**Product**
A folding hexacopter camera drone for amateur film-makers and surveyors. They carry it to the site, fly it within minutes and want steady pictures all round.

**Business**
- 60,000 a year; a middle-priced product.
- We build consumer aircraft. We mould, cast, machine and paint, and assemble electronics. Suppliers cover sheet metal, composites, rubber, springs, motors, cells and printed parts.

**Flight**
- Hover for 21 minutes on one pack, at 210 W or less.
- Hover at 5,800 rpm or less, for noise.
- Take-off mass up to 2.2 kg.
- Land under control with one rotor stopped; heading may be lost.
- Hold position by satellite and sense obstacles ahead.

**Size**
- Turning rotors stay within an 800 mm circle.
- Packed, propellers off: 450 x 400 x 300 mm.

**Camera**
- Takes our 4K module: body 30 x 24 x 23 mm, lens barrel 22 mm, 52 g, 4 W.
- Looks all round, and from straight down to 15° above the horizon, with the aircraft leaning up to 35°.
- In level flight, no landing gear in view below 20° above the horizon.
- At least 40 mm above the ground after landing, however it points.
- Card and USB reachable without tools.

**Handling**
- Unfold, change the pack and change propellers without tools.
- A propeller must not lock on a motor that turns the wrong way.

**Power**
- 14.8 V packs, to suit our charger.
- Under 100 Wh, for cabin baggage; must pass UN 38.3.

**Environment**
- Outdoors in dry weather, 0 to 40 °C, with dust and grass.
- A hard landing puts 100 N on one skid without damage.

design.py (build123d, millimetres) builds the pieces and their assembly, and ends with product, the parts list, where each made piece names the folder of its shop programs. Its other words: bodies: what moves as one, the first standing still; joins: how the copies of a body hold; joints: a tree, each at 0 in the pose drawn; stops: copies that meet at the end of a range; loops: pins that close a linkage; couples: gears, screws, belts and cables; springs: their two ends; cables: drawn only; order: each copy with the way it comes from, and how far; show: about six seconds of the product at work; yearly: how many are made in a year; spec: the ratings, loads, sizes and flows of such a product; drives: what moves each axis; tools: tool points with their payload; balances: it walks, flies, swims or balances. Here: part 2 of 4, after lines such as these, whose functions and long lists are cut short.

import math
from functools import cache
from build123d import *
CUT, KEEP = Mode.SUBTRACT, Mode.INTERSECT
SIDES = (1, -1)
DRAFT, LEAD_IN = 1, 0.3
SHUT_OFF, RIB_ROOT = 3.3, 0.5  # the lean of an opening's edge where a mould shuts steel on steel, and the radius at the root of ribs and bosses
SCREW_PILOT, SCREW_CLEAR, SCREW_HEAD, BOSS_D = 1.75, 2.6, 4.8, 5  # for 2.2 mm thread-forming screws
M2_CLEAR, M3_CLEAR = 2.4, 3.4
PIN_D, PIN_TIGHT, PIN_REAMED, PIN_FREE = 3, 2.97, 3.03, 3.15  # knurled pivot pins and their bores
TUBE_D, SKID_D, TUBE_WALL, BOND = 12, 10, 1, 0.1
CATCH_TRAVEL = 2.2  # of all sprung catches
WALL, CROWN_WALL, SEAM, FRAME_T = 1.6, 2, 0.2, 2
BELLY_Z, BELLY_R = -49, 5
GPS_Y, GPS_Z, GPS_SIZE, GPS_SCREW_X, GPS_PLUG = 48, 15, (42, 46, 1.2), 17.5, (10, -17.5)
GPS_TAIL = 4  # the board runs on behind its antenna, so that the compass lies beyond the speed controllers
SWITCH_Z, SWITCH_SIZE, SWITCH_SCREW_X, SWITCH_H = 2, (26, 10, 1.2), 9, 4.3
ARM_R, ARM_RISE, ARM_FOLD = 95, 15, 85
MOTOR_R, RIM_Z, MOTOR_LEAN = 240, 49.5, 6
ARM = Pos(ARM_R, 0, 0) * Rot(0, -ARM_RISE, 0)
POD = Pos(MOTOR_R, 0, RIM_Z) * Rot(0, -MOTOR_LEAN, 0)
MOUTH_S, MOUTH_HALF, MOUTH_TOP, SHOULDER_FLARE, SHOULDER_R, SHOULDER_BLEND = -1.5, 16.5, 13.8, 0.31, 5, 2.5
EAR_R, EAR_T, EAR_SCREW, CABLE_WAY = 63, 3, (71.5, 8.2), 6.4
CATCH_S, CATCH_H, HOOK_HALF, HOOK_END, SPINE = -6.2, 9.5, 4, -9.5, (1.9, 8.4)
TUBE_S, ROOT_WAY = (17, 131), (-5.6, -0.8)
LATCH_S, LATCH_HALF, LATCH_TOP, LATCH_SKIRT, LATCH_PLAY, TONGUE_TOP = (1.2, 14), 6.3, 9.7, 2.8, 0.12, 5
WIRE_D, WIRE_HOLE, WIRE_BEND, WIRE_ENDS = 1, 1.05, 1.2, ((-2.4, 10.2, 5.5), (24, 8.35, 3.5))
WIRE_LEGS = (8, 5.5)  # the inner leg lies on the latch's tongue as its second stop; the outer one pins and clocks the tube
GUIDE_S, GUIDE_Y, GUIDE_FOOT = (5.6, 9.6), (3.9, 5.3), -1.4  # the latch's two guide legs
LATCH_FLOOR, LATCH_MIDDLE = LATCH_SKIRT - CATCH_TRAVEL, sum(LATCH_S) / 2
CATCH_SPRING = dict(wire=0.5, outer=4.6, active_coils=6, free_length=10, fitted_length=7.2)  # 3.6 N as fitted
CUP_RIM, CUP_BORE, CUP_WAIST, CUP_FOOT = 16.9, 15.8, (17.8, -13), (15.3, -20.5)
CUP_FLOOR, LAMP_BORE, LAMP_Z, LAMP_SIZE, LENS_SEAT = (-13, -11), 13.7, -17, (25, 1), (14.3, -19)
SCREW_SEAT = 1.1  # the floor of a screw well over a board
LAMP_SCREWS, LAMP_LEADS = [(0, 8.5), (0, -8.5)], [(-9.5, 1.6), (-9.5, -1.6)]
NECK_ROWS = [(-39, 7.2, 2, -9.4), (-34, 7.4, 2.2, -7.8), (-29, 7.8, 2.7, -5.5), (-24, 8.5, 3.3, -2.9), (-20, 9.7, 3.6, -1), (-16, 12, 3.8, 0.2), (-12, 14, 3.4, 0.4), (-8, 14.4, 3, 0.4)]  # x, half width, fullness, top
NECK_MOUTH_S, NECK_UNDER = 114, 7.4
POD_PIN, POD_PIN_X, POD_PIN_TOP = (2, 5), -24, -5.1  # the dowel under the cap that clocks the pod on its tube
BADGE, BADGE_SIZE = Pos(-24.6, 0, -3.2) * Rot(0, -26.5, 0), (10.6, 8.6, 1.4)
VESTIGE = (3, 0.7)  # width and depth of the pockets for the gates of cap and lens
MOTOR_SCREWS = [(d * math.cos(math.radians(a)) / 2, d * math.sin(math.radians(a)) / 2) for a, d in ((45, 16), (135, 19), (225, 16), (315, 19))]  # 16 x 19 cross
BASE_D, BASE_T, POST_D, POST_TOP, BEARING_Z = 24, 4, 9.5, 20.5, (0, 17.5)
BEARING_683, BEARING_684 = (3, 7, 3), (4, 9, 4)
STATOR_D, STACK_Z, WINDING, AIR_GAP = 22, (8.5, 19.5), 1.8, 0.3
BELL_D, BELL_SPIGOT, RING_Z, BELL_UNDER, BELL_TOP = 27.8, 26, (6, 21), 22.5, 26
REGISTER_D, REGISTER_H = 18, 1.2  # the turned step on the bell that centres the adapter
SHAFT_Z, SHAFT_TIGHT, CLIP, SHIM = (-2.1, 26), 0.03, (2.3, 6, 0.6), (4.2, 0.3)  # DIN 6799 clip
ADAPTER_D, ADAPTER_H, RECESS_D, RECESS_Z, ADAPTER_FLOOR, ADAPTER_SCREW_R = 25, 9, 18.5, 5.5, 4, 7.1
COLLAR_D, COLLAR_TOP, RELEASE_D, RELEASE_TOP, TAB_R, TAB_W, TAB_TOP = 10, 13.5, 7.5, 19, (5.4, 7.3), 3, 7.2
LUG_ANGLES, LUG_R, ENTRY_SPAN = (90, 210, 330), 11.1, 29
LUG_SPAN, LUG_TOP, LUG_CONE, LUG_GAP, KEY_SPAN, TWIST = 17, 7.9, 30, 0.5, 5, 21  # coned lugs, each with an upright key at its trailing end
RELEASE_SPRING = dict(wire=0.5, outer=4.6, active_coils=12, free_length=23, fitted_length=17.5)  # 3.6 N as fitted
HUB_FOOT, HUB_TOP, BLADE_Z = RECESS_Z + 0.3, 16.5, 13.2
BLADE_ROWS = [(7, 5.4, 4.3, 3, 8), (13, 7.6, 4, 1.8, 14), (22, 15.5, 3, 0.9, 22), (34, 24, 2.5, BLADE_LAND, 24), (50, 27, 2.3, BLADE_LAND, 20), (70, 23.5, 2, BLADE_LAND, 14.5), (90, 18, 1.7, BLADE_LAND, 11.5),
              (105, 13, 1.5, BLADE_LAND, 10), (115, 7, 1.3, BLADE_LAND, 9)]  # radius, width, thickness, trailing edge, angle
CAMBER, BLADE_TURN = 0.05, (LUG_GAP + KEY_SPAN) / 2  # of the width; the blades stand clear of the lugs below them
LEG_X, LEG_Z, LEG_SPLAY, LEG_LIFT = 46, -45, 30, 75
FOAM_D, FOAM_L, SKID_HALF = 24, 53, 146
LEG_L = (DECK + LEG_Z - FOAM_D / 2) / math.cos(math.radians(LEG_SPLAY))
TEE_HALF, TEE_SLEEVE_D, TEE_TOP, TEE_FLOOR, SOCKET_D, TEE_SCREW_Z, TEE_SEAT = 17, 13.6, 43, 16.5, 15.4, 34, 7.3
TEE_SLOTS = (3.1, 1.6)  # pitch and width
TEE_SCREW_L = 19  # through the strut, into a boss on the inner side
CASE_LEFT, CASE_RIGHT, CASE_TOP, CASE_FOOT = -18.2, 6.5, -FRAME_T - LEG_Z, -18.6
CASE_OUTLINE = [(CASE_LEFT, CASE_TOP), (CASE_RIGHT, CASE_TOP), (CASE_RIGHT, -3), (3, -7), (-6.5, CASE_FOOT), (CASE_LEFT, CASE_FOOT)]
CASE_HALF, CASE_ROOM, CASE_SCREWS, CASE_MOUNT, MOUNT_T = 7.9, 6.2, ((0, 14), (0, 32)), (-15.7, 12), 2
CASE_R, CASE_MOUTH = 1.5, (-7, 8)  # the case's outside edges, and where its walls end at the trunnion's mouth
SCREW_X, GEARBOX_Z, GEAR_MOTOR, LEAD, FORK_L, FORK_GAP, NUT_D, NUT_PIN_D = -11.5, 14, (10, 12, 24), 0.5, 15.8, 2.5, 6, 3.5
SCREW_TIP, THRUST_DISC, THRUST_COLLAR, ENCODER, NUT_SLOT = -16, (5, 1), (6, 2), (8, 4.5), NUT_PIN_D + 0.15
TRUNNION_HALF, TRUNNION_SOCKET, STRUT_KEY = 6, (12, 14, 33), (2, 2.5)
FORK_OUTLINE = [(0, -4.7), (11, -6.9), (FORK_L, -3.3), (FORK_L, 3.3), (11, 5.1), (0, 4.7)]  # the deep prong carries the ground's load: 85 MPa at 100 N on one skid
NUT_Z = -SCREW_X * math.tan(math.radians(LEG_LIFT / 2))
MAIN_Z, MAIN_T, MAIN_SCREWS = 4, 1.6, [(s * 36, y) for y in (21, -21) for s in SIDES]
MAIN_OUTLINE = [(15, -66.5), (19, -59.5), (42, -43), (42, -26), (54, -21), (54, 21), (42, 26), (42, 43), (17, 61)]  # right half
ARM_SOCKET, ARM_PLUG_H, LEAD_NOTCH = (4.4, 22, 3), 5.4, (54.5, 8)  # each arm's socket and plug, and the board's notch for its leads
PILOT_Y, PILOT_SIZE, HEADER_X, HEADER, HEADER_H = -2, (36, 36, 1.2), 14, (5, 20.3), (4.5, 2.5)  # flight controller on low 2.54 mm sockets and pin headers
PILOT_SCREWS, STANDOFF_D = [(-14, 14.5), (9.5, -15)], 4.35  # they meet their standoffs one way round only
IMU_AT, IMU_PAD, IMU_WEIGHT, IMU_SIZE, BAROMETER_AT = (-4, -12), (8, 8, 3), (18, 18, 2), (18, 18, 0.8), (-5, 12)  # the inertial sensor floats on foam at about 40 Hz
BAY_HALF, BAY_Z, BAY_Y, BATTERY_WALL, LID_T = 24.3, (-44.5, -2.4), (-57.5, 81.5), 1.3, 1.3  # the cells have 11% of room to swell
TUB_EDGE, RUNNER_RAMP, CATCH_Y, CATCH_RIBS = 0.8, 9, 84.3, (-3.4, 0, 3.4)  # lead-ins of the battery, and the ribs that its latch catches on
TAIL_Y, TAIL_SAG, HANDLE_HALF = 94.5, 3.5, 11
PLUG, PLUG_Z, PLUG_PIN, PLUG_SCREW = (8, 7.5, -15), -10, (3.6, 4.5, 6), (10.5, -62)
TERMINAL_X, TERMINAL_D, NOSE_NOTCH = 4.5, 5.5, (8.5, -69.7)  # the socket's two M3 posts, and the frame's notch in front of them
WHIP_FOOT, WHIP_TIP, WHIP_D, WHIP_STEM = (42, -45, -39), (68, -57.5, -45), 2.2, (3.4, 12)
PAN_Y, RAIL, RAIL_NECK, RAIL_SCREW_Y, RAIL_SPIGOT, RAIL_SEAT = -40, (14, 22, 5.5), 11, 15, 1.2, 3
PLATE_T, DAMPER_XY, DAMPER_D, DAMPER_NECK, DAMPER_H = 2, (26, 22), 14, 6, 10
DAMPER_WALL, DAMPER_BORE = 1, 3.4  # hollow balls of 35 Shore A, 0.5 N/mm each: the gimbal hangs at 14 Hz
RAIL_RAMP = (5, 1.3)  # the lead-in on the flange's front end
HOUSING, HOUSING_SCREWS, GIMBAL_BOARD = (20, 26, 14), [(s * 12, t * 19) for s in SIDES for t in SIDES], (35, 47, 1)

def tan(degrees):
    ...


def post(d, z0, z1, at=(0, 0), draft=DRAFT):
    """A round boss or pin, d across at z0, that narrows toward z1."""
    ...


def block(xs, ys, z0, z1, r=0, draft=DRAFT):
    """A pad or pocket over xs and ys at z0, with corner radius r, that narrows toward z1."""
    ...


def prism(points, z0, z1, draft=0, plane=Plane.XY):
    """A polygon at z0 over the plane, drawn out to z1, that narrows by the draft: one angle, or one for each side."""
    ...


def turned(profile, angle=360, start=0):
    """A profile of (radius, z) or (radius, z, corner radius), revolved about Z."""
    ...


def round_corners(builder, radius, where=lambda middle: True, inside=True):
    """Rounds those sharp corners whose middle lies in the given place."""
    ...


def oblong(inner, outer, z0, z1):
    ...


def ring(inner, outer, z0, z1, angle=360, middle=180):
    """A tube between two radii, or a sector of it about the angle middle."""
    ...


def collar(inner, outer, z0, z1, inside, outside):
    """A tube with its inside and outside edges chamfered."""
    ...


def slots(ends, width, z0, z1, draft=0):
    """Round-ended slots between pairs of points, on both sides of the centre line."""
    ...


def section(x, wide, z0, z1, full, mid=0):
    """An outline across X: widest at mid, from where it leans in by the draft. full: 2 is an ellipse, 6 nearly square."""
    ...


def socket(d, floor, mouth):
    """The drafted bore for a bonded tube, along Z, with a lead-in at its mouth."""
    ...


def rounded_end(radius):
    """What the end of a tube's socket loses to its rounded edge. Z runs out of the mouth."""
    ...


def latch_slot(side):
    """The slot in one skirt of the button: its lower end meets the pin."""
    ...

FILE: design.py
def make_latch_button():
    hook = CATCH_H + 1.7
    with BuildPart() as button:
        add(block(LATCH_S, (-LATCH_HALF, LATCH_HALF), LATCH_SKIRT, LATCH_TOP, 3, 0.5))
        fillet(button.edges().group_by(Axis.Z)[-1], 0.9)
        # A hollow for the thumb
        with Locations((LATCH_MIDDLE + 2, 0, LATCH_TOP + 25 - 0.7)):
            Cylinder(25, 20, rotation=(90, 0, 0), mode=CUT)
        add(block((LATCH_S[0] + 1.3, LATCH_S[1] - 1.3), (-LATCH_HALF + 1.3, LATCH_HALF - 1.3), LATCH_SKIRT, LATCH_FLOOR + CATCH_SPRING["fitted_length"], 1.8), mode=CUT)
        add(post(3.3, LATCH_FLOOR + CATCH_SPRING["fitted_length"], 6.3, (LATCH_MIDDLE, 0), 5))
        add([latch_slot(s) for s in SIDES], mode=CUT)
        # Two legs run in the root's floor, so that the load on the hook cannot tip the button
        add([block(GUIDE_S, (s * GUIDE_Y[0], s * GUIDE_Y[1]), LATCH_FLOOR + CATCH_SPRING["fitted_length"], GUIDE_FOOT, 0, 0.5) for s in SIDES])
        # Tongue, spine and hook, with a ramp that the seat's bar pushes down
        add(block((CATCH_S - 0.5, LATCH_S[0] + 0.8), (-SPINE[0], SPINE[0]), TONGUE_TOP - 1, SPINE[1]))
        add(block((HOOK_END + 0.4, LATCH_S[0] + 0.8), (-HOOK_HALF, HOOK_HALF), LATCH_SKIRT, TONGUE_TOP, 0, 0.5))
        add(block((MOUTH_S, LATCH_S[0] + 0.8), (0.05 - HOOK_HALF, HOOK_HALF - 0.05), TONGUE_TOP, SPINE[1], 0, 0.5))
        add(block((HOOK_END, CATCH_S), (-HOOK_HALF + 0.1, HOOK_HALF - 0.1), LATCH_SKIRT, hook, 0, 0.5).split(Plane((CATCH_S - 1, 0, hook), z_dir=(-1, 0, 1)), Keep.BOTTOM))
    return button.part


WIRE_SPAN = math.hypot(WIRE_ENDS[1][0] - WIRE_ENDS[0][0], WIRE_ENDS[1][2] - WIRE_ENDS[0][2])
WIRE_PATH = [(0, WIRE_ENDS[0][1] - WIRE_LEGS[0]), (0, WIRE_ENDS[0][1]), (WIRE_SPAN, WIRE_ENDS[1][1]), (WIRE_SPAN, WIRE_ENDS[1][1] - WIRE_LEGS[1])]


def make_keeper_wire():
    with BuildPart() as wire:
        with BuildLine() as path:
            FilletPolyline(*WIRE_PATH, radius=WIRE_BEND)
        with BuildSketch(Plane((*WIRE_PATH[0], 0), z_dir=(0, 1, 0))):
            Circle(WIRE_D / 2)
        sweep(path=path.line)
    return wire.part


def tube(outer, inner, length):
    with BuildPart() as part:
        with BuildSketch():
            Circle(outer / 2)
            Circle(inner / 2, mode=CUT)
        extrude(amount=length)
    return part.part


def make_arm_tube():
    """Along Z from the arm's shoulder, drilled in one jig for the keeper wires' legs and the pod's dowel."""
    s, _, h = WIRE_ENDS[1]
    with BuildPart() as part:
        add(Pos(0, 0, TUBE_S[0]) * tube(TUBE_D, TUBE_D - 2 * TUBE_WALL, TUBE_S[1] - TUBE_S[0]))
        with Locations((-h, 0, s)):
            Cylinder(WIRE_HOLE / 2, TUBE_D, rotation=(90, 0, 0), mode=CUT)
        add(POD_TUBE.inverse() * pod_pin_hole(), mode=CUT)
    return part.part


def coil(spring):
    return tube(spring["outer"], spring["outer"] - 2 * spring["wire"], spring["fitted_length"])


def make_catch_spring():
    return coil(CATCH_SPRING)


def make_release_spring():
    return coil(RELEASE_SPRING)


POD_TUBE = POD.inverse() * ARM * Rot(0, 90, 0)  # Z along the arm, in the pod's frame


def neck_line(x):
    """The height of the pod's widest line."""
    return min(POD_TUBE.position.Z + (x - POD_TUBE.position.X) * tan(ARM_RISE - MOTOR_LEAN), CUP_WAIST[1])


POD_FLOOR, POD_WAY, POD_BORE_S = (POD_TUBE * Pos(0, 0, TUBE_S[1])).position - (0, 0, 1.6), 8.2, TUBE_S[1] + 0.3


def pod_socket():
    """The tube's bore, drilled after moulding, and the cored way for the leads."""
    bore = TUBE_D / 2 + BOND / 2
    return [POD_TUBE * turned([(0, NECK_MOUTH_S - 0.1), (bore + 0.35, NECK_MOUTH_S - 0.1), (bore, NECK_MOUTH_S + 0.25), (bore, POD_BORE_S), (0, POD_BORE_S + bore / tan(59))]),
            Pos(POD_FLOOR) * Rot(0, 90, 0) * post(POD_WAY, 0, -POD_FLOOR.X - LAMP_BORE + 1.2)]


def pod_pin_hole():
    return post(POD_PIN[0] + 0.05, POD_PIN_TOP - POD_PIN[1] - 1, 0, (POD_PIN_X, 0), 0)


def badge_outline(grow, z0, z1):
    """The pod cap's outline, upright, so that it draws with the cup."""
    long = BADGE_SIZE[0] * math.cos(math.radians(BADGE.orientation.Y)) / 2 + grow
    return block((BADGE.position.X - long, BADGE.position.X + long), (-BADGE_SIZE[1] / 2 - grow, BADGE_SIZE[1] / 2 + grow), z0, z1, 2 + grow, 0)


def pod_blank():
    """The pod without the tube's bore."""
    with BuildPart() as pod:
        add(Solid.make_loft([section(x, wide, neck_line(x) - NECK_UNDER + max(x + 16, 0) * 0.2, top, full, neck_line(x)) for x, wide, full, top in NECK_ROWS]))
        split(bisect_by=Plane(POD_TUBE * Pos(0, 0, NECK_MOUTH_S)))
        add(POD_TUBE * Pos(0, 0, NECK_MOUTH_S) * Rot(180, 0, 0) * rounded_end(NECK_UNDER), mode=CUT)
        split(bisect_by=Plane.XY, keep=Keep.BOTTOM)
        with BuildSketch(Plane.XZ):
            with BuildLine():
                Polyline((CUP_FOOT[0], CUP_FOOT[1]), (0, CUP_FOOT[1]), (0, 0), (CUP_RIM, 0))
                RadiusArc((CUP_RIM, 0), CUP_WAIST, 160)
                RadiusArc(CUP_WAIST, CUP_FOOT, 15)
            make_face()
        revolve(axis=Axis.Z)
        # The motor's cup above the floor, the lamp's room below it
        add(post(2 * CUP_BORE, 0, CUP_FLOOR[1], draft=2), mode=CUT)
        add(turned([(0, CUP_FLOOR[0]), (LAMP_BORE, CUP_FLOOR[0]), (LAMP_BORE + 0.1, LENS_SEAT[1]), LENS_SEAT, (LENS_SEAT[0] + 0.05, -23), (0, -23)]), mode=CUT)
        add([post(BOSS_D, CUP_FLOOR[0], LAMP_Z, at) for at in LAMP_SCREWS])
        add([post(SCREW_PILOT, LAMP_Z, CUP_FLOOR[1], at, 0) for at in LAMP_SCREWS] + [post(M3_CLEAR, *CUP_FLOOR, at, 0) for at in MOTOR_SCREWS] + [post(CLIP[1] + 1.5, *CUP_FLOOR, draft=0)], mode=CUT)
        add([ring(BASE_D / 2 + 0.2, LAMP_BORE - 0.1, *CUP_FLOOR, 36, a) for a in (0, 60, 120, 240, 300)], mode=CUT)
        add(post(2 * CUP_BORE, 0, CUP_FLOOR[0], draft=2) & ring(BASE_D / 2 + 0.2, CUP_RIM, CUP_FLOOR[0], 0, 23), mode=CUT)  # the motor leads' window
        # The neck is cored from below beside the leads' way
        add([block((-21.2, -16.6), (s * 5, s * 7.4), -22, -4.6, 0.8) for s in SIDES] + [Rot(0, 0, 90) * slot for slot in slots([((6.4, 17.6), (10, 14.2))], 2.2, -22, -9, DRAFT)], mode=CUT)
        # The cap's recess, and the cored pocket and the dowel's hole under it
        add(badge_outline(0.12, -10, 2).split(Plane(BADGE * Pos(0, 0, -BADGE_SIZE[2]))), mode=CUT)
        add([block((-26.6, -20.6), (-2.9, 2.9), -9, 0, 1, -1).split(Plane(POD_TUBE * Pos(-TUBE_D / 2 - 1.3, 0, 0) * Rot(0, -90, 0))), pod_pin_hole()], mode=CUT)
        # Pockets for the gates' vestiges: beside the cap, and in the lens's seat under the neck
        (wide, deep), under, side = VESTIGE, BADGE * Pos(0, 0, -BADGE_SIZE[2]), BADGE_SIZE[1] / 2
        add(block((under.position.X - wide / 2, under.position.X + wide / 2), (side - deep, side + deep), -10, 2, 0.5, 0).split(Plane(under * Pos(0, 0, -deep / 2))), mode=CUT)
        add(block((-LENS_RIM - deep, -LAMP_BORE + 1), (-wide / 2, wide / 2), LENS_SEAT[1], -23, 0.5, -DRAFT), mode=CUT)
    return pod.part


def make_motor_pod():
    with BuildPart() as pod:
        add(pod_blank())
        add(pod_socket(), mode=CUT)
    return pod.part


def make_pod_cap():
    with BuildPart() as cap:
        with BuildSketch(Plane(BADGE * Plane.YZ.location)):
            with BuildLine():
                top = ThreePointArc((-5, -0.55), (0, 0), (5, -0.55))
                Polyline(top @ 1, (5, -BADGE_SIZE[2]), (-5, -BADGE_SIZE[2]), top @ 0)
            make_face()
        extrude(amount=8, both=True)
        add(badge_outline(0, -10, 2), mode=KEEP)
    return cap.part


LENS_RIM, LENS_TOP, LENS_SCREW_Z = LENS_SEAT[0] - 0.2, LENS_SEAT[1] - 0.3, LAMP_Z - LAMP_SIZE[1] - SCREW_SEAT


def lens_wells():
    return [post(SCREW_HEAD - 0.3, LENS_SCREW_Z, -27, at, -0.5) for at in LAMP_SCREWS]


def make_lamp_lens():
    rim, top, board = LENS_RIM, LENS_TOP, LAMP_Z - LAMP_SIZE[1]
    with BuildPart() as lens:
        with BuildSketch(Plane.XZ):
            with BuildLine():
                Polyline((0, top - 5.4), (0, top), (rim, top), (rim - 0.05, CUP_FOOT[1] - 0.3))
                TangentArc((0, top - 5.4), (rim - 0.05, CUP_FOOT[1] - 0.3), tangent=(1, 0))
            make_face()
        revolve(axis=Axis.Z)
        with BuildPart(mode=CUT):
            with BuildSketch(Plane.XZ):
                with BuildLine():
                    Polyline((0, top - 4), (0, top), (rim - 1.3, top), (rim - 1.4, top - 0.8))
                    TangentArc((0, top - 4), (rim - 1.4, top - 0.8), tangent=(1, 0))
                make_face()
            revolve(axis=Axis.Z)
            add([post(SCREW_HEAD + 1.9, board, top - 5, at, -1) for at in LAMP_SCREWS], mode=CUT)
        # Two bosses clamp the lamp board
        add([post(SCREW_HEAD + 1.9, board, top, at, -1) for at in LAMP_SCREWS])
        add(lens_wells() + [post(SCREW_CLEAR, board, top - 1, at, 0) for at in LAMP_SCREWS], mode=CUT)
    return lens.part


BEARING_STEP, SEAT_PLAY = 0.7, 0.024  # the shoulder behind an outer ring, and its seat's room for retaining compound (175 C grade, as on stators and magnet rings)
BASE_NOTCH, SERVO_NOTCH = (7.2, 5.6, 180), (8.1, 3.8, 90)  # for the leads


def bearing_housing(disc, thick, post_d, step_z, top, bearing, seats):
    """A motor's fixed half: a disc, a post for the stator, and a bearing seat at each end."""
    seat, shoulder_r = (bearing[1] + SEAT_PLAY) / 2, bearing[1] / 2 - BEARING_STEP
    return turned([(seat + LEAD_IN, 0), (disc / 2 - LEAD_IN, 0), (disc / 2, LEAD_IN), (disc / 2, thick), (post_d / 2 + 1, thick, 0.5), (post_d / 2 + 0.85, step_z), (post_d / 2, step_z), (post_d / 2, top - LEAD_IN), (post_d / 2 - LEAD_IN, top),
                   (seat + LEAD_IN, top), (seat, top - LEAD_IN), (seat, seats[1]), (shoulder_r, seats[1]), (shoulder_r, seats[0] + bearing[2]), (seat, seats[0] + bearing[2]), (seat, LEAD_IN)])


def lead_notch(room):
    """A round-ended notch through a motor's foot, from its inner radius out at an angle."""
    inner, wide, angle = room
    with BuildPart() as notch:
        with BuildSketch(Plane.XY.offset(5)):
            with PolarLocations(inner + 6, 1, angle):
                SlotOverall(12, wide)
        extrude(amount=-6, taper=1.5)
    return notch.part


def make_motor_base():
    with BuildPart() as base:
        add(bearing_housing(BASE_D, BASE_T, POST_D, STACK_Z[0], POST_TOP, BEARING_683, BEARING_Z))
        add([lead_notch(BASE_NOTCH), *(post(3, 0, BASE_T, at, 0) for at in MOTOR_SCREWS)], mode=CUT)
    return base.part


def bell_vents():
    with BuildPart() as vents:
        for z, less in ((BELL_TOP + 1, 0), (BELL_UNDER - 0.5, 0.25)):
            with BuildSketch(Plane.XY.offset(z)):
                SlotArc(Edge.make_circle(10.6, start_angle=12, end_angle=48), 2.4 - 2 * less)
        loft(ruled=True)
    return [Rot(0, 0, 60 * k) * vents.part for k in range(6)]


SPIGOT_END = RING_Z[1] - 1.3
BELL_CAST = [(3, POST_TOP + 0.9), (3.1, BELL_UNDER), (BELL_SPIGOT / 2 - 1.3, BELL_UNDER), (BELL_SPIGOT / 2 - 1.1, SPIGOT_END)]
BELL_CROWN = [(BELL_D / 2, RING_Z[1]), (BELL_D / 2 - 0.1, BELL_UNDER + 1.1), (12, BELL_TOP - REGISTER_H)]
BELL_REGISTER = [(REGISTER_D / 2, BELL_TOP - REGISTER_H), (REGISTER_D / 2, BELL_TOP - LEAD_IN), (REGISTER_D / 2 - LEAD_IN, BELL_TOP)]


def make_motor_bell():
    """With its ring and shaft it is balanced to G6.3 by spots of resin under its roof."""
    bore, spigot = BEARING_683[0] / 2 - SHAFT_TIGHT / 2, BELL_SPIGOT / 2
    with BuildPart() as bell:
        add(turned([(bore + 0.2, POST_TOP), (2.1, POST_TOP), *BELL_CAST, (spigot - LEAD_IN, SPIGOT_END), (spigot, SPIGOT_END + LEAD_IN), (spigot, RING_Z[1]), *BELL_CROWN, *BELL_REGISTER, (bore, BELL_TOP), (bore, POST_TOP + 0.2)]))
        add(bell_vents(), mode=CUT)
        add([post(2, BELL_UNDER, BELL_TOP, (s * ADAPTER_SCREW_R, 0), 0) for s in SIDES], mode=CUT)
    return bell.part


SHAFT_R, GROOVE_Z = BEARING_683[0] / 2, (BEARING_Z[0] - SHIM[1] - CLIP[2] - 0.1, BEARING_Z[0] - SHIM[1] - 0.05)


def make_motor_shaft():
    return turned([(0, SHAFT_Z[0]), (SHAFT_R - 0.2, SHAFT_Z[0]), (SHAFT_R, SHAFT_Z[0] + 0.2), (SHAFT_R, GROOVE_Z[0]), (CLIP[0] / 2, GROOVE_Z[0]), (CLIP[0] / 2, GROOVE_Z[1]), (SHAFT_R, GROOVE_Z[1]),
                   (SHAFT_R, SHAFT_Z[1] - 0.3), (SHAFT_R - 0.3, SHAFT_Z[1]), (0, SHAFT_Z[1])])


def stator(bore, stack, heads):
    """A wound stator with twelve teeth, each one block with its coil."""
    with BuildPart() as part:
        add(collar(bore / 2 + 0.02, bore / 2 + 1.4, *stack, 0.2, 0))
        inner = bore / 2 + 1.2
        with PolarLocations(0, 12):
            add(prism([(inner, -0.2 * inner), (10, -2.15), (10, 2.15), (inner, 0.2 * inner)], stack[0] - heads, stack[1] + heads))
            add(ring(9.8, STATOR_D / 2, *stack, 25, 0))
    return part.part


def magnet_ring(outer, inner, zs, stack):
    """A steel ring with fourteen magnets."""
    with BuildPart() as part:
        add(collar(inner / 2, outer / 2, *zs, 0.15, 0.15))
        with PolarLocations(0, 14):
            add(ring(STATOR_D / 2 + AIR_GAP, inner / 2 + 0.1, *stack, 20, 0))
    return part.part


def bearing_rings(size):
    bore, outside, wide = size
    return collar(bore / 2, bore / 2 + (outside - bore) * 0.16, 0, wide, 0.12, 0), collar(bore / 2 + (outside - bore) * 0.17, outside / 2, 0, wide, 0, 0.12)


def make_e_clip():
    with BuildPart() as clip:
        with BuildSketch():
            Circle(CLIP[1] / 2)
            Circle(CLIP[0] / 2, mode=CUT)
            Polygon((0, -0.97), (4, -1.6), (4, 1.6), (0, 0.97), align=None, mode=CUT)
        extrude(amount=CLIP[2])
    return clip.part


def bayonet(profile, hand, start, end):
    """A sector of the profile at each of the three lugs, between two angles that count the way the rotor turns."""
    return [turned(profile, end - start, a + min(hand * start, hand * end)) for a in LUG_ANGLES]


def under_cone(inner, outer, foot):
    """A profile under the cone on which lugs and ledges meet."""
    return [(inner, foot), (outer, foot), *((r, LUG_TOP - (r - RECESS_D / 2) * tan(LUG_CONE)) for r in (outer, inner))]


LEDGE_END = LUG_SPAN / 2 + LUG_GAP


def lug_rooms(hand):
    """The rooms under the adapter's three ledges, open below."""
    return bayonet(under_cone(RECESS_D / 2 - 0.01, LUG_R + 0.2, -1), hand, -LEDGE_END, LEDGE_END + 1)


def adapter(hand):
    """hand: 1 for a rotor that turns anticlockwise seen from above, -1 for the other."""
    outer, pilot, bore, register = ADAPTER_D / 2, COLLAR_D / 2, RELEASE_D / 2 + 0.15, REGISTER_D / 2 + 0.01
    with BuildPart() as part:
        add(turned([(LUG_R + 0.3, 0), (outer, 0), (outer - 0.1, ADAPTER_H, 0.4), (RECESS_D / 2 + 0.05, ADAPTER_H), (RECESS_D / 2, RECESS_Z), (pilot, RECESS_Z), (pilot - 0.1, COLLAR_TOP - LEAD_IN), (pilot - 0.1 - LEAD_IN, COLLAR_TOP),
                    (bore - 0.05, COLLAR_TOP), (bore + 0.05, ADAPTER_FLOOR), (LUG_R + 0.22, ADAPTER_FLOOR)]))
        # A ring stands on the bell's turned face, and three pads grip its register
        add(turned([(TAB_R[1] + 0.6, 0), (register + 0.1, 0), (register + 0.15, ADAPTER_FLOOR), (TAB_R[1] + 0.55, ADAPTER_FLOOR)]))
        add(bayonet([(register, ADAPTER_FLOOR), (register, 0.4 - REGISTER_H), (register + 0.2, 0.2 - REGISTER_H), (register + 1.1, 0.2 - REGISTER_H), (register + 1.2, ADAPTER_FLOOR)], hand, 45, 75))
        for s in SIDES:
            add(post(5.6, ADAPTER_FLOOR, 0, (s * ADAPTER_SCREW_R, 0)))
            add([post(M2_CLEAR, 0, RECESS_Z, (s * ADAPTER_SCREW_R, 0), 0), post(4.1, RECESS_Z - 1.8, RECESS_Z, (s * ADAPTER_SCREW_R, 0), 0)], mode=CUT)
            add(block((-TAB_W / 2 - 0.2, TAB_W / 2 + 0.2), (s * (TAB_R[0] - 0.2), s * (TAB_R[1] + 0.2)), ADAPTER_FLOOR, RECESS_Z, 0, 0), mode=CUT)
        # Each lug goes down its entry and turns under the ledge; a slot cores the rim between
        add(lug_rooms(hand), mode=CUT)
        add(bayonet(oblong(RECESS_D / 2 - 0.5, LUG_R + 0.2, RECESS_Z, ADAPTER_H), hand, LEDGE_END, LEDGE_END + ENTRY_SPAN), mode=CUT)
        add(bayonet(oblong(10.3, 11.4, ADAPTER_H - 2, ADAPTER_H), hand, 56, 92), mode=CUT)
    return part.part


def make_adapter_a():
    return adapter(1)


def make_adapter_b():
    return adapter(-1)


def make_release_button():
    """Its tabs lock the propeller and press it up onto the cones; with the propeller off, its arms rise to the adapter's floor."""
    radius, inside, arm = RELEASE_D / 2, RELEASE_SPRING["outer"] / 2 + 0.25, ADAPTER_FLOOR - 0.3
    with BuildPart() as button:
        add(turned([(inside + 0.14, CATCH_TRAVEL), (radius, CATCH_TRAVEL), (radius - 0.15, RELEASE_TOP - 0.4, 1), (0, RELEASE_TOP), (0, RELEASE_SPRING["fitted_length"]), (inside, RELEASE_SPRING["fitted_length"])]))
        for s in SIDES:
            add(block((-TAB_W / 2, TAB_W / 2), (s * 3, s * TAB_R[1]), CATCH_TRAVEL, arm, 0, 0.5))
            add(block((-TAB_W / 2 + 0.05, TAB_W / 2 - 0.05), (s * TAB_R[0], s * (TAB_R[1] - 0.05)), arm, TAB_TOP))
    return button.part


def camber_point(hand, row, u, lift=0):
    """A point over the blade's mean line, at the share u of its width behind the nose."""
    radius, wide, _, _, angle = row
    return Vector(radius, hand * (0.5 - u) * wide, BLADE_Z + ((0.5 - u) * tan(angle) + 4 * CAMBER * u * (1 - u)) * wide + lift)


def blade_section(hand, row):
    """An aerofoil with a round nose: NACA four-digit thickness on an arched mean line."""
    _, _, thick, tail, _ = row
    half = lambda u: 5 * (thick - 0.3 * tail) * (0.2969 * u**0.5 - 0.126 * u - 0.3516 * u**2 + 0.2843 * u**3 - 0.1036 * u**4) + u * tail / 2
    points = [camber_point(hand, row, (k / 6) ** 2, math.copysign(half((k / 6) ** 2), k)) for k in range(-6, 7)]
    return Wire([Edge.make_spline(points, parameters=list(range(13))), Edge.make_line(points[-1], points[0])])


def propeller(hand):
    foot, hub, bore = HUB_FOOT, RECESS_D / 2 - 0.15, COLLAR_D / 2 + 0.1
    with BuildPart() as part:
        add(turned([(bore, foot), (hub, foot), (hub - 0.12, HUB_TOP, 0.6), (bore - 0.12, HUB_TOP)]))
        with PolarLocations(0, 2, hand * BLADE_TURN):
            add(Solid.make_loft([blade_section(hand, row) for row in BLADE_ROWS]))
        # Spring and thrust press the three coned lugs on their ledges, which centres the hub without play
        add(bayonet(under_cone(hub - 0.5, LUG_R, foot), hand, -LUG_SPAN / 2, LEDGE_END + KEY_SPAN))
        # The keys stay in the entries; on a motor of the other hand they lead, so that the hub cannot be turned home and the spring throws it off
        add(bayonet(oblong(hub - 0.5, LUG_R, foot, ADAPTER_H - 0.2), hand, LEDGE_END + LUG_GAP, LEDGE_END + KEY_SPAN))
        # A slot for the button's two tabs in each of the three positions
        add([Rot(0, 0, a) * block((-TAB_R[1] - 0.2, TAB_R[1] + 0.2), (-TAB_W / 2 - 0.1, TAB_W / 2 + 0.1), foot, TAB_TOP, 0, 0) for a in LUG_ANGLES], mode=CUT)
    return part.part


def make_propeller_a():
    return propeller(1)


def make_propeller_b():
    return propeller(-1)


STRUT = Rot(0, -LEG_SPLAY, 0)  # in the leg's frame: the strut runs down -Z
FORK_ANGLE = 180 - LEG_LIFT / 2 - LEG_SPLAY

def case_room(side):
    """What the mechanism needs of a retract case half, from the parting at y = 0. It runs out past the case at the trunnion's mouth and the encoder's bore."""
    left, right, top = SCREW_X - GEAR_MOTOR[0] / 2 - 0.15, CASE_RIGHT - 1.5, CASE_TOP - 1.6
    inner, motor_top, floor = SCREW_X + GEAR_MOTOR[0] / 2 + 0.15, GEARBOX_Z + GEAR_MOTOR[2] + 0.2, SCREW_TIP + THRUST_COLLAR[1] + 1.4
    mouth_x, mouth_z = CASE_MOUTH
    fork_room = [(left, GEARBOX_Z - 1.4), (inner + 1.3, GEARBOX_Z - 1.4), (inner + 1.3, top), (right, top), (right, mouth_z), (12, mouth_z), (12, -24), (mouth_x, -24), (mouth_x, floor), (left, floor)]
    drafts = [SHUT_OFF if k in (4, 7) else 0.5 for k in range(len(fork_room))]  # the mouth's two edges lean more
    across, deep = Rot(-90 * side, 0, 0), -side * CASE_ROOM
    with BuildPart() as room:
        add([prism(fork_room, 0, deep, drafts, Plane.XZ), prism(oblong(left, inner, GEARBOX_Z - 0.2, motor_top), 0, deep, 0.5, Plane.XZ), prism(oblong(left, inner, motor_top + 1.2, top), 0, deep, 0.5, Plane.XZ)])
        add([Pos(x, 0, z) * across * post(SCREW_HEAD + 2.4, 0, CASE_HALF, draft=-1) for x, z in CASE_SCREWS], mode=CUT)
        # All corners are rounded as far as fork and gearbox allow; the four at the motor's square ends stay sharp
        at_motor = lambda p: p.X < inner + 0.1 and GEARBOX_Z - 0.5 < p.Z < motor_top + 0.1
        round_corners(room, RIB_ROOT, lambda p: abs(p.Y) > CASE_ROOM - 0.1 or (abs(p.Y) > 0.1 and not at_motor(p)), inside=False)
        # Half bores for the disc and the collar, which keep the screw's thrust off the gearbox both ways, for the screw, the gearbox's nose and the encoder
        bores = [(THRUST_DISC[0] + 0.2, SCREW_TIP - THRUST_DISC[1], SCREW_TIP), (THRUST_COLLAR[0] + 0.4, SCREW_TIP - 0.2, SCREW_TIP + THRUST_COLLAR[1] + 0.15), (3.3, SCREW_TIP, floor + 1),
                 (4.4, GEARBOX_Z - 2, GEARBOX_Z + 1), (ENCODER[0] + 0.6, motor_top - 1, CASE_TOP + 2)]
        add([post(d, z0, z1, (SCREW_X, 0), 0) for d, z0, z1 in bores])
    return room.part


def retract_case(side):
    across, belly, (x, y) = Rot(-90 * side, 0, 0), BELLY_Z - LEG_Z, CASE_MOUNT
    with BuildPart() as case:
        add(prism(CASE_OUTLINE, 0, -side * CASE_HALF, DRAFT, Plane.XZ))
        round_corners(case, CASE_R, lambda p: abs(p.Y) > CASE_HALF - 0.1 or (abs(p.Y) > 0.1 and p.Z > CASE_TOP - 1), inside=False)
        add(case_room(side), mode=CUT)
        # The ear that is screwed under the belly
        add(prism([(x + u, z) for u, z in oblong(-2.3, 2.3, belly, belly - MOUNT_T)], -side * (CASE_ROOM + 0.1), -side * (y + 3.2), 0.5, Plane.XZ))
        add(post(SCREW_CLEAR - 0.2, belly, belly - MOUNT_T, (x, side * y), 0), mode=CUT)
        # The leg's pin, and the slot that guides and stops the nut
        with BuildSketch(Plane.XZ):
            Circle(PIN_TIGHT / 2)
            with Locations((SCREW_X, 0)):
                SlotOverall(2 * NUT_Z + NUT_PIN_D, NUT_SLOT, rotation=90)
        extrude(amount=CASE_HALF, both=True, mode=CUT)
        holes = [post(SCREW_PILOT, 0, CASE_ROOM, draft=0)] if side > 0 else [post(SCREW_CLEAR, 0, 2, draft=0), post(SCREW_HEAD - 0.2, 1.8, CASE_HALF, draft=-1)]
        add([Pos(u, 0, z) * across * hole for u, z in CASE_SCREWS for hole in holes], mode=CUT)
    return case.part


def make_retract_case():
    return retract_case(1)


def make_retract_cover():
    return retract_case(-1)


def fork_gap():
    return block((-13, 5), (-FORK_GAP + 0.05, FORK_GAP - 0.05), 0, 40, 0, -0.5).split(Plane(Rot(0, 90 - FORK_ANGLE, 0) * Pos(0, 0, 6.5)))


def strut_key(grow=0):
    return block((-STRUT_KEY[0] / 2 - grow, STRUT_KEY[0] / 2 + grow), (-7, 7), 1 - TRUNNION_SOCKET[1], -TRUNNION_SOCKET[1] - STRUT_KEY[1] - 4 * grow, 0, 0)


def strut_socket():
    """The trunnion's socket, with a key across its floor that clocks the strut."""
    return socket(TUBE_D, -TRUNNION_SOCKET[1], -TRUNNION_SOCKET[2]) - strut_key()


def make_strut():
    """From the leg's pivot down: notched for the trunnion's key and drilled for the tee's screw."""
    with BuildPart() as strut:
        add(Pos(0, 0, TEE_FLOOR - LEG_L) * tube(TUBE_D, TUBE_D - 2 * TUBE_WALL, LEG_L - TEE_FLOOR - TRUNNION_SOCKET[1]))
        add([strut_key(0.05), Pos(0, 0, TEE_SCREW_Z - LEG_L) * Rot(0, 90, 0) * post(2.3, -TUBE_D, TUBE_D, draft=0)], mode=CUT)
    return strut.part


def trunnion(bore):
    start, floor, mouth = TRUNNION_SOCKET
    along = lambda u, v: tuple((Rot(0, 0, FORK_ANGLE) * Pos(u, v)).position)[:2]
    with BuildPart() as part:
        add(turned([(0, -start + 0.6), (SOCKET_D / 2, -start - 1), (SOCKET_D / 2, -mouth), (0, -mouth)]))
        for s in SIDES:
            add(Rot(90 * s, 0, 0) * post(9.6, 0, TRUNNION_HALF))
            add(prism([(-4.4, 0), (-4.4, -floor), (4.4, -floor), (4.4, 0)], 0, s * TRUNNION_HALF, DRAFT, Plane.XZ))
            add(prism([along(u, v) for u, v in FORK_OUTLINE], 0, s * TRUNNION_HALF, DRAFT, Plane.XZ))
        add([fork_gap(), strut_socket()], mode=CUT)
        with BuildSketch(Plane.XZ):
            Circle(bore / 2)
            with Locations(along(FORK_L - 1, 0)):
                SlotCenterToCenter(7.4, NUT_SLOT, rotation=FORK_ANGLE)
        extrude(amount=TRUNNION_HALF, both=True, mode=CUT)
        add([Pos(0, 0, -7.2) * Rot(90 * s, 0, 0) * post(4.2, 0.8, TRUNNION_HALF, draft=-1) for s in SIDES], mode=CUT)
    return part.part


def make_trunnion():
    return trunnion(PIN_REAMED)


NUT_HALF, NUT_PIN_END = FORK_GAP - 0.2, CASE_HALF - 0.2


def make_retract_nut():
    profile = [(NUT_D / 2, NUT_HALF), (NUT_PIN_D / 2, NUT_HALF), (NUT_PIN_D / 2, NUT_PIN_END - 0.2), (NUT_PIN_D / 2 - 0.2, NUT_PIN_END), (0, NUT_PIN_END)]
    with BuildPart() as nut:
        add(turned([*profile, *((r, -z) for r, z in profile[::-1])]))
        Cylinder(1.5, 2 * NUT_D, rotation=(90, 0, 0), mode=CUT)  # M3
    return nut.part


def make_gear_motor():
    with BuildPart() as motor:
        add(slab((*GEAR_MOTOR[:2], 9)))
        add(post(GEAR_MOTOR[1], 9, GEAR_MOTOR[2], draft=0) & block((-5, 5), (-7, 7), 9, GEAR_MOTOR[2], 0, 0))
        add([post(4, 0, -0.7, draft=0), post(ENCODER[0], GEAR_MOTOR[2], GEAR_MOTOR[2] + ENCODER[1], draft=0)])
        add(post(3.05, -1, 4, draft=0), mode=CUT)
    return motor.part


def make_skid_tee():
    sleeve = TEE_SLEEVE_D / 2
    with BuildPart() as tee:
        for z, thick, wide in ((0, sleeve - 0.6, TEE_HALF - 0.4), (6, sleeve - 0.2, 14.2), (11, 7, 10.2), (16, 7.3, 8), (21, 7.4, 7.4)):
            with BuildSketch(Plane.XY.offset(z)):
                Ellipse(wide + 0.01, thick, rotation=90)
        loft()
        add(Rot(90, 0, 0) * turned([(0, -TEE_HALF), (sleeve - 0.2, -TEE_HALF), (sleeve + 0.2, 0), (sleeve - 0.2, TEE_HALF), (0, TEE_HALF)]))
        add(turned([(0, TEE_FLOOR - 2), (6.5, TEE_FLOOR - 2), (SOCKET_D / 2, TEE_FLOOR - 0.5), (SOCKET_D / 2, TEE_TOP), (0, TEE_TOP)]))
        # Five coring slots in each face, and the seat and the boss for the strut's screw
        add([Rot(0, 90 * s, 0) * block((-s * 6.6, -s * 13.4), (k * TEE_SLOTS[0] - TEE_SLOTS[1] / 2, k * TEE_SLOTS[0] + TEE_SLOTS[1] / 2), 1, 9, 0, -1) for s in SIDES for k in range(-2, 3)], mode=CUT)
        across, tip = Pos(0, 0, TEE_SCREW_Z) * Rot(0, 90, 0), TEE_SEAT - TEE_SCREW_L - 0.3
        add(across * post(6, -5, tip, draft=3))
        add([across * post(d, z0, z1, draft=0) for d, z0, z1 in ((SCREW_HEAD - 0.2, TEE_SEAT, 9), (SCREW_CLEAR - 0.2, 0, 9), (SCREW_PILOT, 0, tip))], mode=CUT)
        add([socket(TUBE_D, TEE_FLOOR, TEE_TOP), *(Rot(90 * s, 0, 0) * socket(SKID_D, 0, TEE_HALF) for s in SIDES)], mode=CUT)
    return tee.part


FOAM_END = 5


def make_foam_sleeve():
    return turned([(SKID_D / 2 - 0.3, 0), (FOAM_D / 2, 0, 2), (FOAM_D / 2, FOAM_L, 3.5), (0, FOAM_L), (0, FOAM_L - FOAM_END), (SKID_D / 2 - 0.3, FOAM_L - FOAM_END)])


def plug_notch(play=0.05):
    """The notch for the plug, with leaning edges. It runs out past the tub's front wall."""
    return block((-PLUG[0] - play, PLUG[0] + play), (BAY_Y[0] - 1, BAY_Y[0] + 2), PLUG[2] - play, 0, 0, -SHUT_OFF)


def make_battery_tub():
    top = BAY_Z[1] - LID_T
    with BuildPart() as tub:
        add(block((-BAY_HALF, BAY_HALF), BAY_Y, top, BAY_Z[0], 2.5, 0.6))
        chamfer(tub.edges().group_by(Axis.Z)[0], TUB_EDGE)
        add(block((BATTERY_WALL - BAY_HALF, BAY_HALF - BATTERY_WALL), (BAY_Y[0] + BATTERY_WALL, BAY_Y[1] - BATTERY_WALL), top, BAY_Z[0] + BATTERY_WALL, 1.2, 0.6), mode=CUT)
        fillet(tub.edges(Select.LAST).group_by(Axis.Z)[0], BATTERY_WALL / 2)
        add(plug_notch(), mode=CUT)
    return tub.part


def make_battery_lid():
    under, inset = BAY_Z[1] - LID_T, BATTERY_WALL + 0.1
    with BuildPart() as lid:
        add(block((-BAY_HALF, BAY_HALF), BAY_Y, under, BAY_Z[1], 2.5))
        fillet(lid.edges().group_by(Axis.Z)[-1], TUB_EDGE)
        # Two lips set it in the tub
        add([block((s * (BAY_HALF - inset), s * (BAY_HALF - inset - 1)), (BAY_Y[0] + inset + 1, BAY_Y[1] - inset - 1), under, under - 1.3) for s in SIDES])
    return lid.part


TAIL_FACE = Plane((0, BAY_Y[1], BAY_Z[1] - LID_T), x_dir=(1, 0, 0), z_dir=(0, 1, -tan(0.6))).location  # on the tub's rear wall; Y runs down it
TAIL_HIGH = BAY_Z[1] - LID_T - BAY_Z[0]
TAIL_DEEP, SLIDER_T, SLIDER_TOP, BARB = TAIL_Y - BAY_Y[1], 3, 11, (5, 1.7)
WING, HOOK_LIP, GRIP_ROOM, TAB_END = (2.7, 6), (2, 3.5), (8.5, 19), TAIL_DEEP - 0.8  # the latch's wings
SHELF_Y, SPRING_ROOM = SLIDER_TOP - CATCH_SPRING["fitted_length"], CATCH_SPRING["outer"] / 2 + 0.2


def tail_body(inset=0):
    wide, radius = BAY_HALF - 0.4 - inset, (BAY_HALF**2 + TAIL_SAG**2) / (2 * TAIL_SAG)
    with BuildPart() as part:
        add(block((-wide, wide), (inset - 1, TAIL_HIGH - inset), 0, TAIL_DEEP + 1, 2.5 - inset))
        with Locations((0, TAIL_HIGH / 2, TAIL_DEEP - radius)):
            Cylinder(radius - inset, 60, rotation=(90, 0, 0), mode=KEEP)
        if not inset:
            fillet(part.faces().sort_by(Axis.Z)[-1].edges(), 1.2)
    return part.part


def tail_room():
    """The room inside the battery's tail, less the latch's guides and the spring's shelf and channel."""
    ribs = [block((s * (HANDLE_HALF + 0.2), s * (HANDLE_HALF + 1.5)), (-2, TAIL_HIGH), 0, 14, 0, -0.5) for s in SIDES] + [block((-HANDLE_HALF - 1, HANDLE_HALF + 1), (SHELF_Y - 1.35, SHELF_Y - 0.07), 0, 14, 0, -0.5)]
    ribs += [block((-HANDLE_HALF - 1, HANDLE_HALF + 1), (TAIL_HIGH - 4.2, TAIL_HIGH - 2.9), SLIDER_T + 0.3, 14, 0, -0.5)]
    channel = SHELF_Y - 0.6, SLIDER_TOP - CATCH_TRAVEL - 0.3
    ribs += [block((x - 0.5, x + 0.5), channel, z, 14, 0, -0.5) for x, z in ((-SPRING_ROOM - 0.5, 0), (0, 2 * SPRING_ROOM), (SPRING_ROOM + 0.5, 0))]
    with BuildPart() as room:
        add(tail_body(BATTERY_WALL))
        add(ribs, mode=CUT)
        # All corners are rounded but those in which the spring and the latch's foot sit
        seated = lambda p: p.Z < TAIL_DEEP - TAIL_SAG and (abs(p.X) < SPRING_ROOM + 0.1 or (abs(p.X) < HANDLE_HALF + 0.3 and p.Y > SLIDER_TOP))
        round_corners(room, RIB_ROOT, lambda p: p.Z > 1 and not seated(p), inside=False)
    return room.part


def barb_notch():
    """The notch for the latch's barb, with leaning edges. It runs out past the tail's lower wall."""
    return block((-BARB[0] - 0.2, BARB[0] + 0.2), (TAIL_HIGH - 2, TAIL_HIGH + 1), SLIDER_T + 0.3, -1, 0, -SHUT_OFF)


def make_battery_tail():
    with BuildPart() as tail:
        add(tail_body())
        add(tail_room(), mode=CUT)
        add([block((s * HANDLE_HALF, s * (HANDLE_HALF + 3)), (SLIDER_TOP - CATCH_TRAVEL - 0.3, SLIDER_TOP + WING[1] + 0.3), -1, SLIDER_T + 0.3, 0, 0) for s in SIDES], mode=CUT)
        add(block((-HANDLE_HALF - 0.05, HANDLE_HALF + 0.05), (SLIDER_TOP - CATCH_TRAVEL, TAIL_HIGH - 5), 9, 15, 0, 0), mode=CUT)
        add(barb_notch(), mode=CUT)
    return tail.part


def make_battery_latch():
    foot = TAIL_HIGH - BATTERY_WALL - 0.05
    with BuildPart() as latch:
        add(block((-HANDLE_HALF + 0.1, HANDLE_HALF - 0.1), (SLIDER_TOP, foot), 0.1, SLIDER_T + 0.1, 0, 0))
        # Two wings run under the tail's ribs and take the pull on the hook
        add(block((-HANDLE_HALF - WING[0], HANDLE_HALF + WING[0]), (SLIDER_TOP, SLIDER_TOP + WING[1]), 0.1, SLIDER_T + 0.1, 0, 0))
        add(block((-GRIP_ROOM[0], GRIP_ROOM[0]), (SLIDER_TOP + 3, SLIDER_TOP + GRIP_ROOM[1]), 0, SLIDER_T + 0.1, 0, 0), mode=CUT)
        # A finger lifts the tab, and draws the battery out by the lip behind which it hooks
        add(block((-HANDLE_HALF + 0.1, HANDLE_HALF - 0.1), (SLIDER_TOP, SLIDER_TOP + 3), SLIDER_T + 0.1, TAB_END, 0, 0.5))
        add(block((0.5 - GRIP_ROOM[0], GRIP_ROOM[0] - 0.5), (SLIDER_TOP + 2, SLIDER_TOP + 3 + HOOK_LIP[1]), TAB_END - HOOK_LIP[0], TAB_END))
        # The barb's ramp rides over the shell's sill as the battery goes in
        with BuildSketch(Plane.YZ):
            Polygon((foot, 0.1), (TAIL_HIGH - 0.2, 0.1), (TAIL_HIGH + BARB[1], SLIDER_T - 0.8), (TAIL_HIGH + BARB[1], SLIDER_T + 0.1), (foot, SLIDER_T + 0.1), align=None)
        extrude(amount=BARB[0], both=True)
    return latch.part


def make_battery_plug():
    """Its flanks taper, so that it wedges in the tub's notch."""
    top = BAY_Z[1] - LID_T
    flank = [(PLUG[0], PLUG[2]), (PLUG[0] + (top - PLUG[2]) * tan(SHUT_OFF), top)]
    with BuildPart() as plug:
        add(prism([*flank, *((-x, z) for x, z in flank[::-1])], -BAY_Y[0] - 0.1, -BAY_Y[0] - PLUG[1], plane=Plane.XZ))
        add([Pos(s * PLUG_PIN[0], BAY_Y[0], PLUG_Z) * Rot(-90, 0, 0) * post(PLUG_PIN[1] + 0.05, 0, PLUG_PIN[2] + 0.5, draft=0) for s in SIDES], mode=CUT)
    return plug.part


def make_battery_socket():
    with BuildPart() as part:
        add(block((-13.5, 13.5), (BAY_Y[0] - 8.5, BAY_Y[0]), -FRAME_T, PLUG[2], 1, 0))
        add([Pos(s * PLUG_PIN[0], BAY_Y[0], PLUG_Z) * Rot(-90, 0, 0) * post(PLUG_PIN[1], 0, PLUG_PIN[2], draft=0) for s in SIDES])
        add([post(SCREW_PILOT, -FRAME_T, -9, (s * PLUG_SCREW[0], PLUG_SCREW[1]), 0) for s in SIDES], mode=CUT)
        add([post(TERMINAL_D, -FRAME_T, MAIN_Z, at, 0) for at in BATTERY_PADS])
        add([post(3, MAIN_Z, -FRAME_T, at, 0) for at in BATTERY_PADS], mode=CUT)
    return part.part


def make_arm_socket():
    """X runs out along the arm. One cut corner keys the plug."""
    deep, wide, high = ARM_SOCKET
    return prism([(-deep / 2, -wide / 2), (deep / 2, -wide / 2), (deep / 2, wide / 2 - 1.5), (deep / 2 - 1.5, wide / 2), (-deep / 2, wide / 2)], 0, high)


def make_arm_plug():
    deep, wide, _ = ARM_SOCKET
    with BuildPart() as plug:
        add(block((-deep / 2 - 0.4, deep / 2 + 0.6), (-wide / 2 - 0.6, wide / 2 + 0.6), 1.2, ARM_PLUG_H, 0.5, 0))
        add(make_arm_socket(), mode=CUT)
    return plug.part


def slab(size, r=1, holes=(), d=SCREW_CLEAR):
    """A board or a plain bought part: width, length and thickness, standing on z = 0."""
    with BuildPart() as part:
        with BuildSketch():
            RectangleRounded(size[0], size[1], r) if r else Rectangle(size[0], size[1])
            if holes:
                with Locations(*holes):
                    Circle(d / 2, mode=CUT)
        extrude(amount=size[2])
    return part.part


def header(high, pins):
    """A 2 x 8 socket, or with pins of that length under it a pin header."""
    with BuildPart() as part:
        add(slab((*HEADER, high), 0))
        with BuildSketch(Plane.XY.offset(0 if pins else high)):
            with GridLocations(2.54, 2.54, 2, 8):
                Circle(0.32 if pins else 0.31)
        extrude(amount=-(pins or high - 0.7), mode=Mode.ADD if pins else CUT)
    return part.part


MAIN_EDGE = [*MAIN_OUTLINE, *((-x, y) for x, y in MAIN_OUTLINE[::-1])]
BATTERY_PADS = [(s * TERMINAL_X, PLUG_SCREW[1]) for s in SIDES]
STANDOFFS = [(x, PILOT_Y + y) for x, y in PILOT_SCREWS]
BOARD_R, SLIP_RING, SLIP_HOLE = 2, (6.5, 11), 8


def make_main_board():
    with BuildPart() as board:
        with BuildSketch():
            Polygon(*MAIN_EDGE, align=None)
            with Locations(*MAIN_SCREWS):
                Circle(SCREW_CLEAR / 2, mode=CUT)
            with Locations(*BATTERY_PADS):
                Circle(1.6, mode=CUT)
            with Locations(*STANDOFFS):
                Circle(1.35, mode=CUT)
            with PolarLocations(LEAD_NOTCH[0] + 6, 6):
                RectangleRounded(12, LEAD_NOTCH[1], 1.5, mode=CUT)
        extrude(amount=MAIN_T)
    return board.part


def make_flight_controller():
    return slab(PILOT_SIZE, BOARD_R, PILOT_SCREWS, M2_CLEAR)


def make_inertial_board():
    return slab(IMU_SIZE, BOARD_R)


def make_satellite_board():
    with BuildPart() as board:
        add(Pos(0, GPS_TAIL / 2) * slab(GPS_SIZE, 6))
        with Locations([(s * GPS_SCREW_X, 0) for s in SIDES]):
            Cylinder(SCREW_CLEAR / 2, 10, mode=CUT)
    return board.part


def make_switch_board():
    return slab(SWITCH_SIZE, BOARD_R, [(s * SWITCH_SCREW_X, 0) for s in SIDES])


def make_lamp_board():
    with BuildPart() as board:
        with BuildSketch():
            Circle(LAMP_SIZE[0] / 2)
            with Locations(*LAMP_SCREWS):
                Circle(SCREW_CLEAR / 2, mode=CUT)
        extrude(amount=LAMP_SIZE[1])
    return board.part


def make_gimbal_board():
    with BuildPart() as board:
        add(slab(GIMBAL_BOARD, 6, HOUSING_SCREWS))
        Cylinder(SLIP_HOLE / 2, 10, mode=CUT)
    return board.part


GROMMET = (81.6, -7)  # in the hinge seat's cable way


def make_grommet():
    with BuildPart() as grommet:
        with BuildSketch():
            RectangleRounded(6, CABLE_WAY + 0.1, 0.5)
            SlotOverall(5.4, 3.1, rotation=90, mode=CUT)
        extrude(amount=1, both=True)
    return grommet.part


def make_whip_antenna():
    """Its stem stands on Z; the whip leaves along X."""
    out, down = math.dist(WHIP_FOOT[:2], WHIP_TIP[:2]), WHIP_TIP[2] - WHIP_FOOT[2]
    with BuildPart() as whip:
        add(turned([(0, -2), (2.6, -2, 1), (2.6, 2), (WHIP_STEM[0] / 2, 2), (WHIP_STEM[0] / 2, WHIP_STEM[1]), (0, WHIP_STEM[1])]))
        add(Plane((0, 0, 0), z_dir=(out, 0, down)).location * post(WHIP_D, 0, math.hypot(out, down), draft=0))
    return whip.part


CONTACTS, CONTACT_X, CONTACT_D = (9, 7), (-3, -1, 1, 3), 1.3


def contact_block(high):
    """The insulator of four contacts."""
    return slab((*CONTACTS, high), 0, [(x, 0) for x in CONTACT_X], CONTACT_D - 0.01)


def rail_wells():
    return [post(SCREW_HEAD - 0.2, -RAIL_SEAT, -RAIL[2], (0, s * RAIL_SCREW_Y), -1) for s in SIDES]


def rail_ramps():
    """The hooks ride up these while the plate's barbs bend its tongue down."""
    front, top = -RAIL[1], 2 - RAIL[2]
    wedge = [(front + RAIL_RAMP[0], top), (front - 1, top), (front - 1, top - RAIL_RAMP[1] * (1 + 1 / RAIL_RAMP[0]))]
    return [prism(wedge, s * (RAIL_NECK + 0.05), s * (RAIL[0] + 1), plane=Plane.YZ) for s in SIDES]


def make_gimbal_rail():
    wide, long, high = RAIL
    with BuildPart() as rail:
        add([block((-wide, wide), (-long, long), 2 - high, -high, 1), block((-RAIL_NECK, RAIL_NECK), (-long + 0.2, long - 0.2), 2 - high, 0, 1)])
        add([block((s * 3.7, s * (RAIL_NECK - 1.6)), (t * 6, t * (long - 1.8)), 0, 2 - high, 1) for s in SIDES for t in SIDES], mode=CUT)
        add([block((-2.3, 2.3), (t * 6, t * (RAIL_SCREW_Y - 3.7)), 0, 2 - high, 1) for t in SIDES] + [block((s * 6, s * (RAIL_NECK - 1.6)), (-4.5, 4.5), 0, 2 - high, 1) for s in SIDES], mode=CUT)
        add(rail_ramps(), mode=CUT)
        add(rail_wells() + [post(d, 0, -deep, (0, t * RAIL_SCREW_Y), 0) for t in SIDES for d, deep in ((SCREW_CLEAR, high), (BOSS_D - 0.1, RAIL_SPIGOT))], mode=CUT)
        add(block((-CONTACTS[0] / 2 - 0.05, CONTACTS[0] / 2 + 0.05), (-CONTACTS[1] / 2 - 0.05, CONTACTS[1] / 2 + 0.05), -high, 0, 0, -0.5), mode=CUT)
    return rail.part


def eared_plate(wide, long, r):
    """A plate under z = 0 with an ear for each damper."""
    with BuildPart() as plate:
        with BuildSketch():
            RectangleRounded(2 * wide, 2 * long, r)
            for s in SIDES:
                SlotCenterPoint((0, 0), (s * DAMPER_XY[0], DAMPER_XY[1]), DAMPER_D)
            with GridLocations(2 * DAMPER_XY[0], 2 * DAMPER_XY[1], 2, 2):
                Circle(DAMPER_NECK / 2, mode=CUT)
        extrude(amount=-PLATE_T)
    return plate.part


HOOK_Y, HOOK_UNDER = ((-14, -6), (3, 11)), 2.2


def hook_windows():
    """The room under each hook, with a lead-in at its rear end."""
    rooms = [block((s * (RAIL_NECK + 0.2), s * (RAIL[0] + 0.24)), (y0 - 0.15, y1 + 0.15), -PLATE_T - 1, HOOK_UNDER, 0, 0.7) for s in SIDES for y0, y1 in HOOK_Y]
    leads = [prism([(y1 - 2, HOOK_UNDER), (y1, HOOK_UNDER), (y1, HOOK_UNDER + 0.7)], s * (RAIL_NECK + 0.3), s * (RAIL[0] + 0.15), plane=Plane.YZ) for s in SIDES for _, y1 in HOOK_Y]
    return rooms + leads


def make_damper_plate():
    with BuildPart() as plate:
        add(eared_plate(RAIL[0] + 4, RAIL[1] + 3, 3))
        # Four hooks take the rail; it meets the wall in front, and two barbs on a sprung tongue with a finger tab click in behind it
        add(block((-8, 8), (5, RAIL[1] + 9), 0, -PLATE_T, 2, 0))
        add([block((s * (RAIL_NECK + 0.4), s * (RAIL[0] + 1.9)), ys, 0, HOOK_UNDER + 1.5) for s in SIDES for ys in HOOK_Y])
        add(hook_windows(), mode=CUT)
        add(block((-8, 8), (-RAIL[1] - 1.8, -RAIL[1]), 0, 2.5))
        with BuildSketch(*(Plane.YZ.offset(s * 6.5) for s in SIDES)):
            Polygon((RAIL[1] + 0.1, 0), (RAIL[1] + 2.8, 0), (RAIL[1] + 0.8, 1), (RAIL[1] + 0.1, 1), align=None)
        extrude(amount=1.4, both=True)
        add([block((s * 8, s * 9.5), (5, RAIL[1] + 4), 1, -3, 0, 0) for s in SIDES], mode=CUT)
        add(block((-CONTACTS[0] / 2 - 0.05, CONTACTS[0] / 2 + 0.05), (-CONTACTS[1] / 2 - 0.05, CONTACTS[1] / 2 + 0.05), 1, -3, 0, 0), mode=CUT)
    return plate.part


def make_damper():
    neck, lip, middle, bore = DAMPER_NECK / 2, DAMPER_NECK / 2 + 1.4, DAMPER_H / 2, DAMPER_BORE / 2
    with BuildPart() as damper:
        with BuildSketch(Plane.XZ):
            with BuildLine():
                end = [(lip, middle), (neck, middle), (neck, middle + PLATE_T), (lip, middle + PLATE_T), (lip - 0.7, DAMPER_END), (bore, DAMPER_END), (bore, middle - DAMPER_WALL), (lip - 0.4, middle - DAMPER_WALL)]
                for s in SIDES:
                    Polyline(*((r, s * z) for r, z in end))
                for (r, z), waist in ((end[0], DAMPER_D / 2), (end[-1], DAMPER_D / 2 - DAMPER_WALL)):
                    ThreePointArc((r, -z), (waist, 0), (r, z))
            make_face()
        revolve(axis=Axis.Z)
    return damper.part


DAMPER_END, KEEPER_D, KEEPER_HEAD, KEEPER_L = DAMPER_H / 2 + PLATE_T + 1.5, 2.6, (7, 1), 23  # the pins that catch the gimbal if a damper pulls out


def make_damper_pin():
    shank, (head, thick) = KEEPER_D / 2, KEEPER_HEAD
    return turned([(0, -KEEPER_L), (shank - LEAD_IN, -KEEPER_L), (shank, LEAD_IN - KEEPER_L), (shank, 0), (head / 2, 0), (head / 2, thick, 0.4), (0, thick)])


BOARD_DROP, GIMBAL_PLUGS = 6.5, {"rail": (0, -8.3), "ring": (0, 8.6), "pan": (0, 9)}  # the gimbal board's top under the carrier, and its sockets
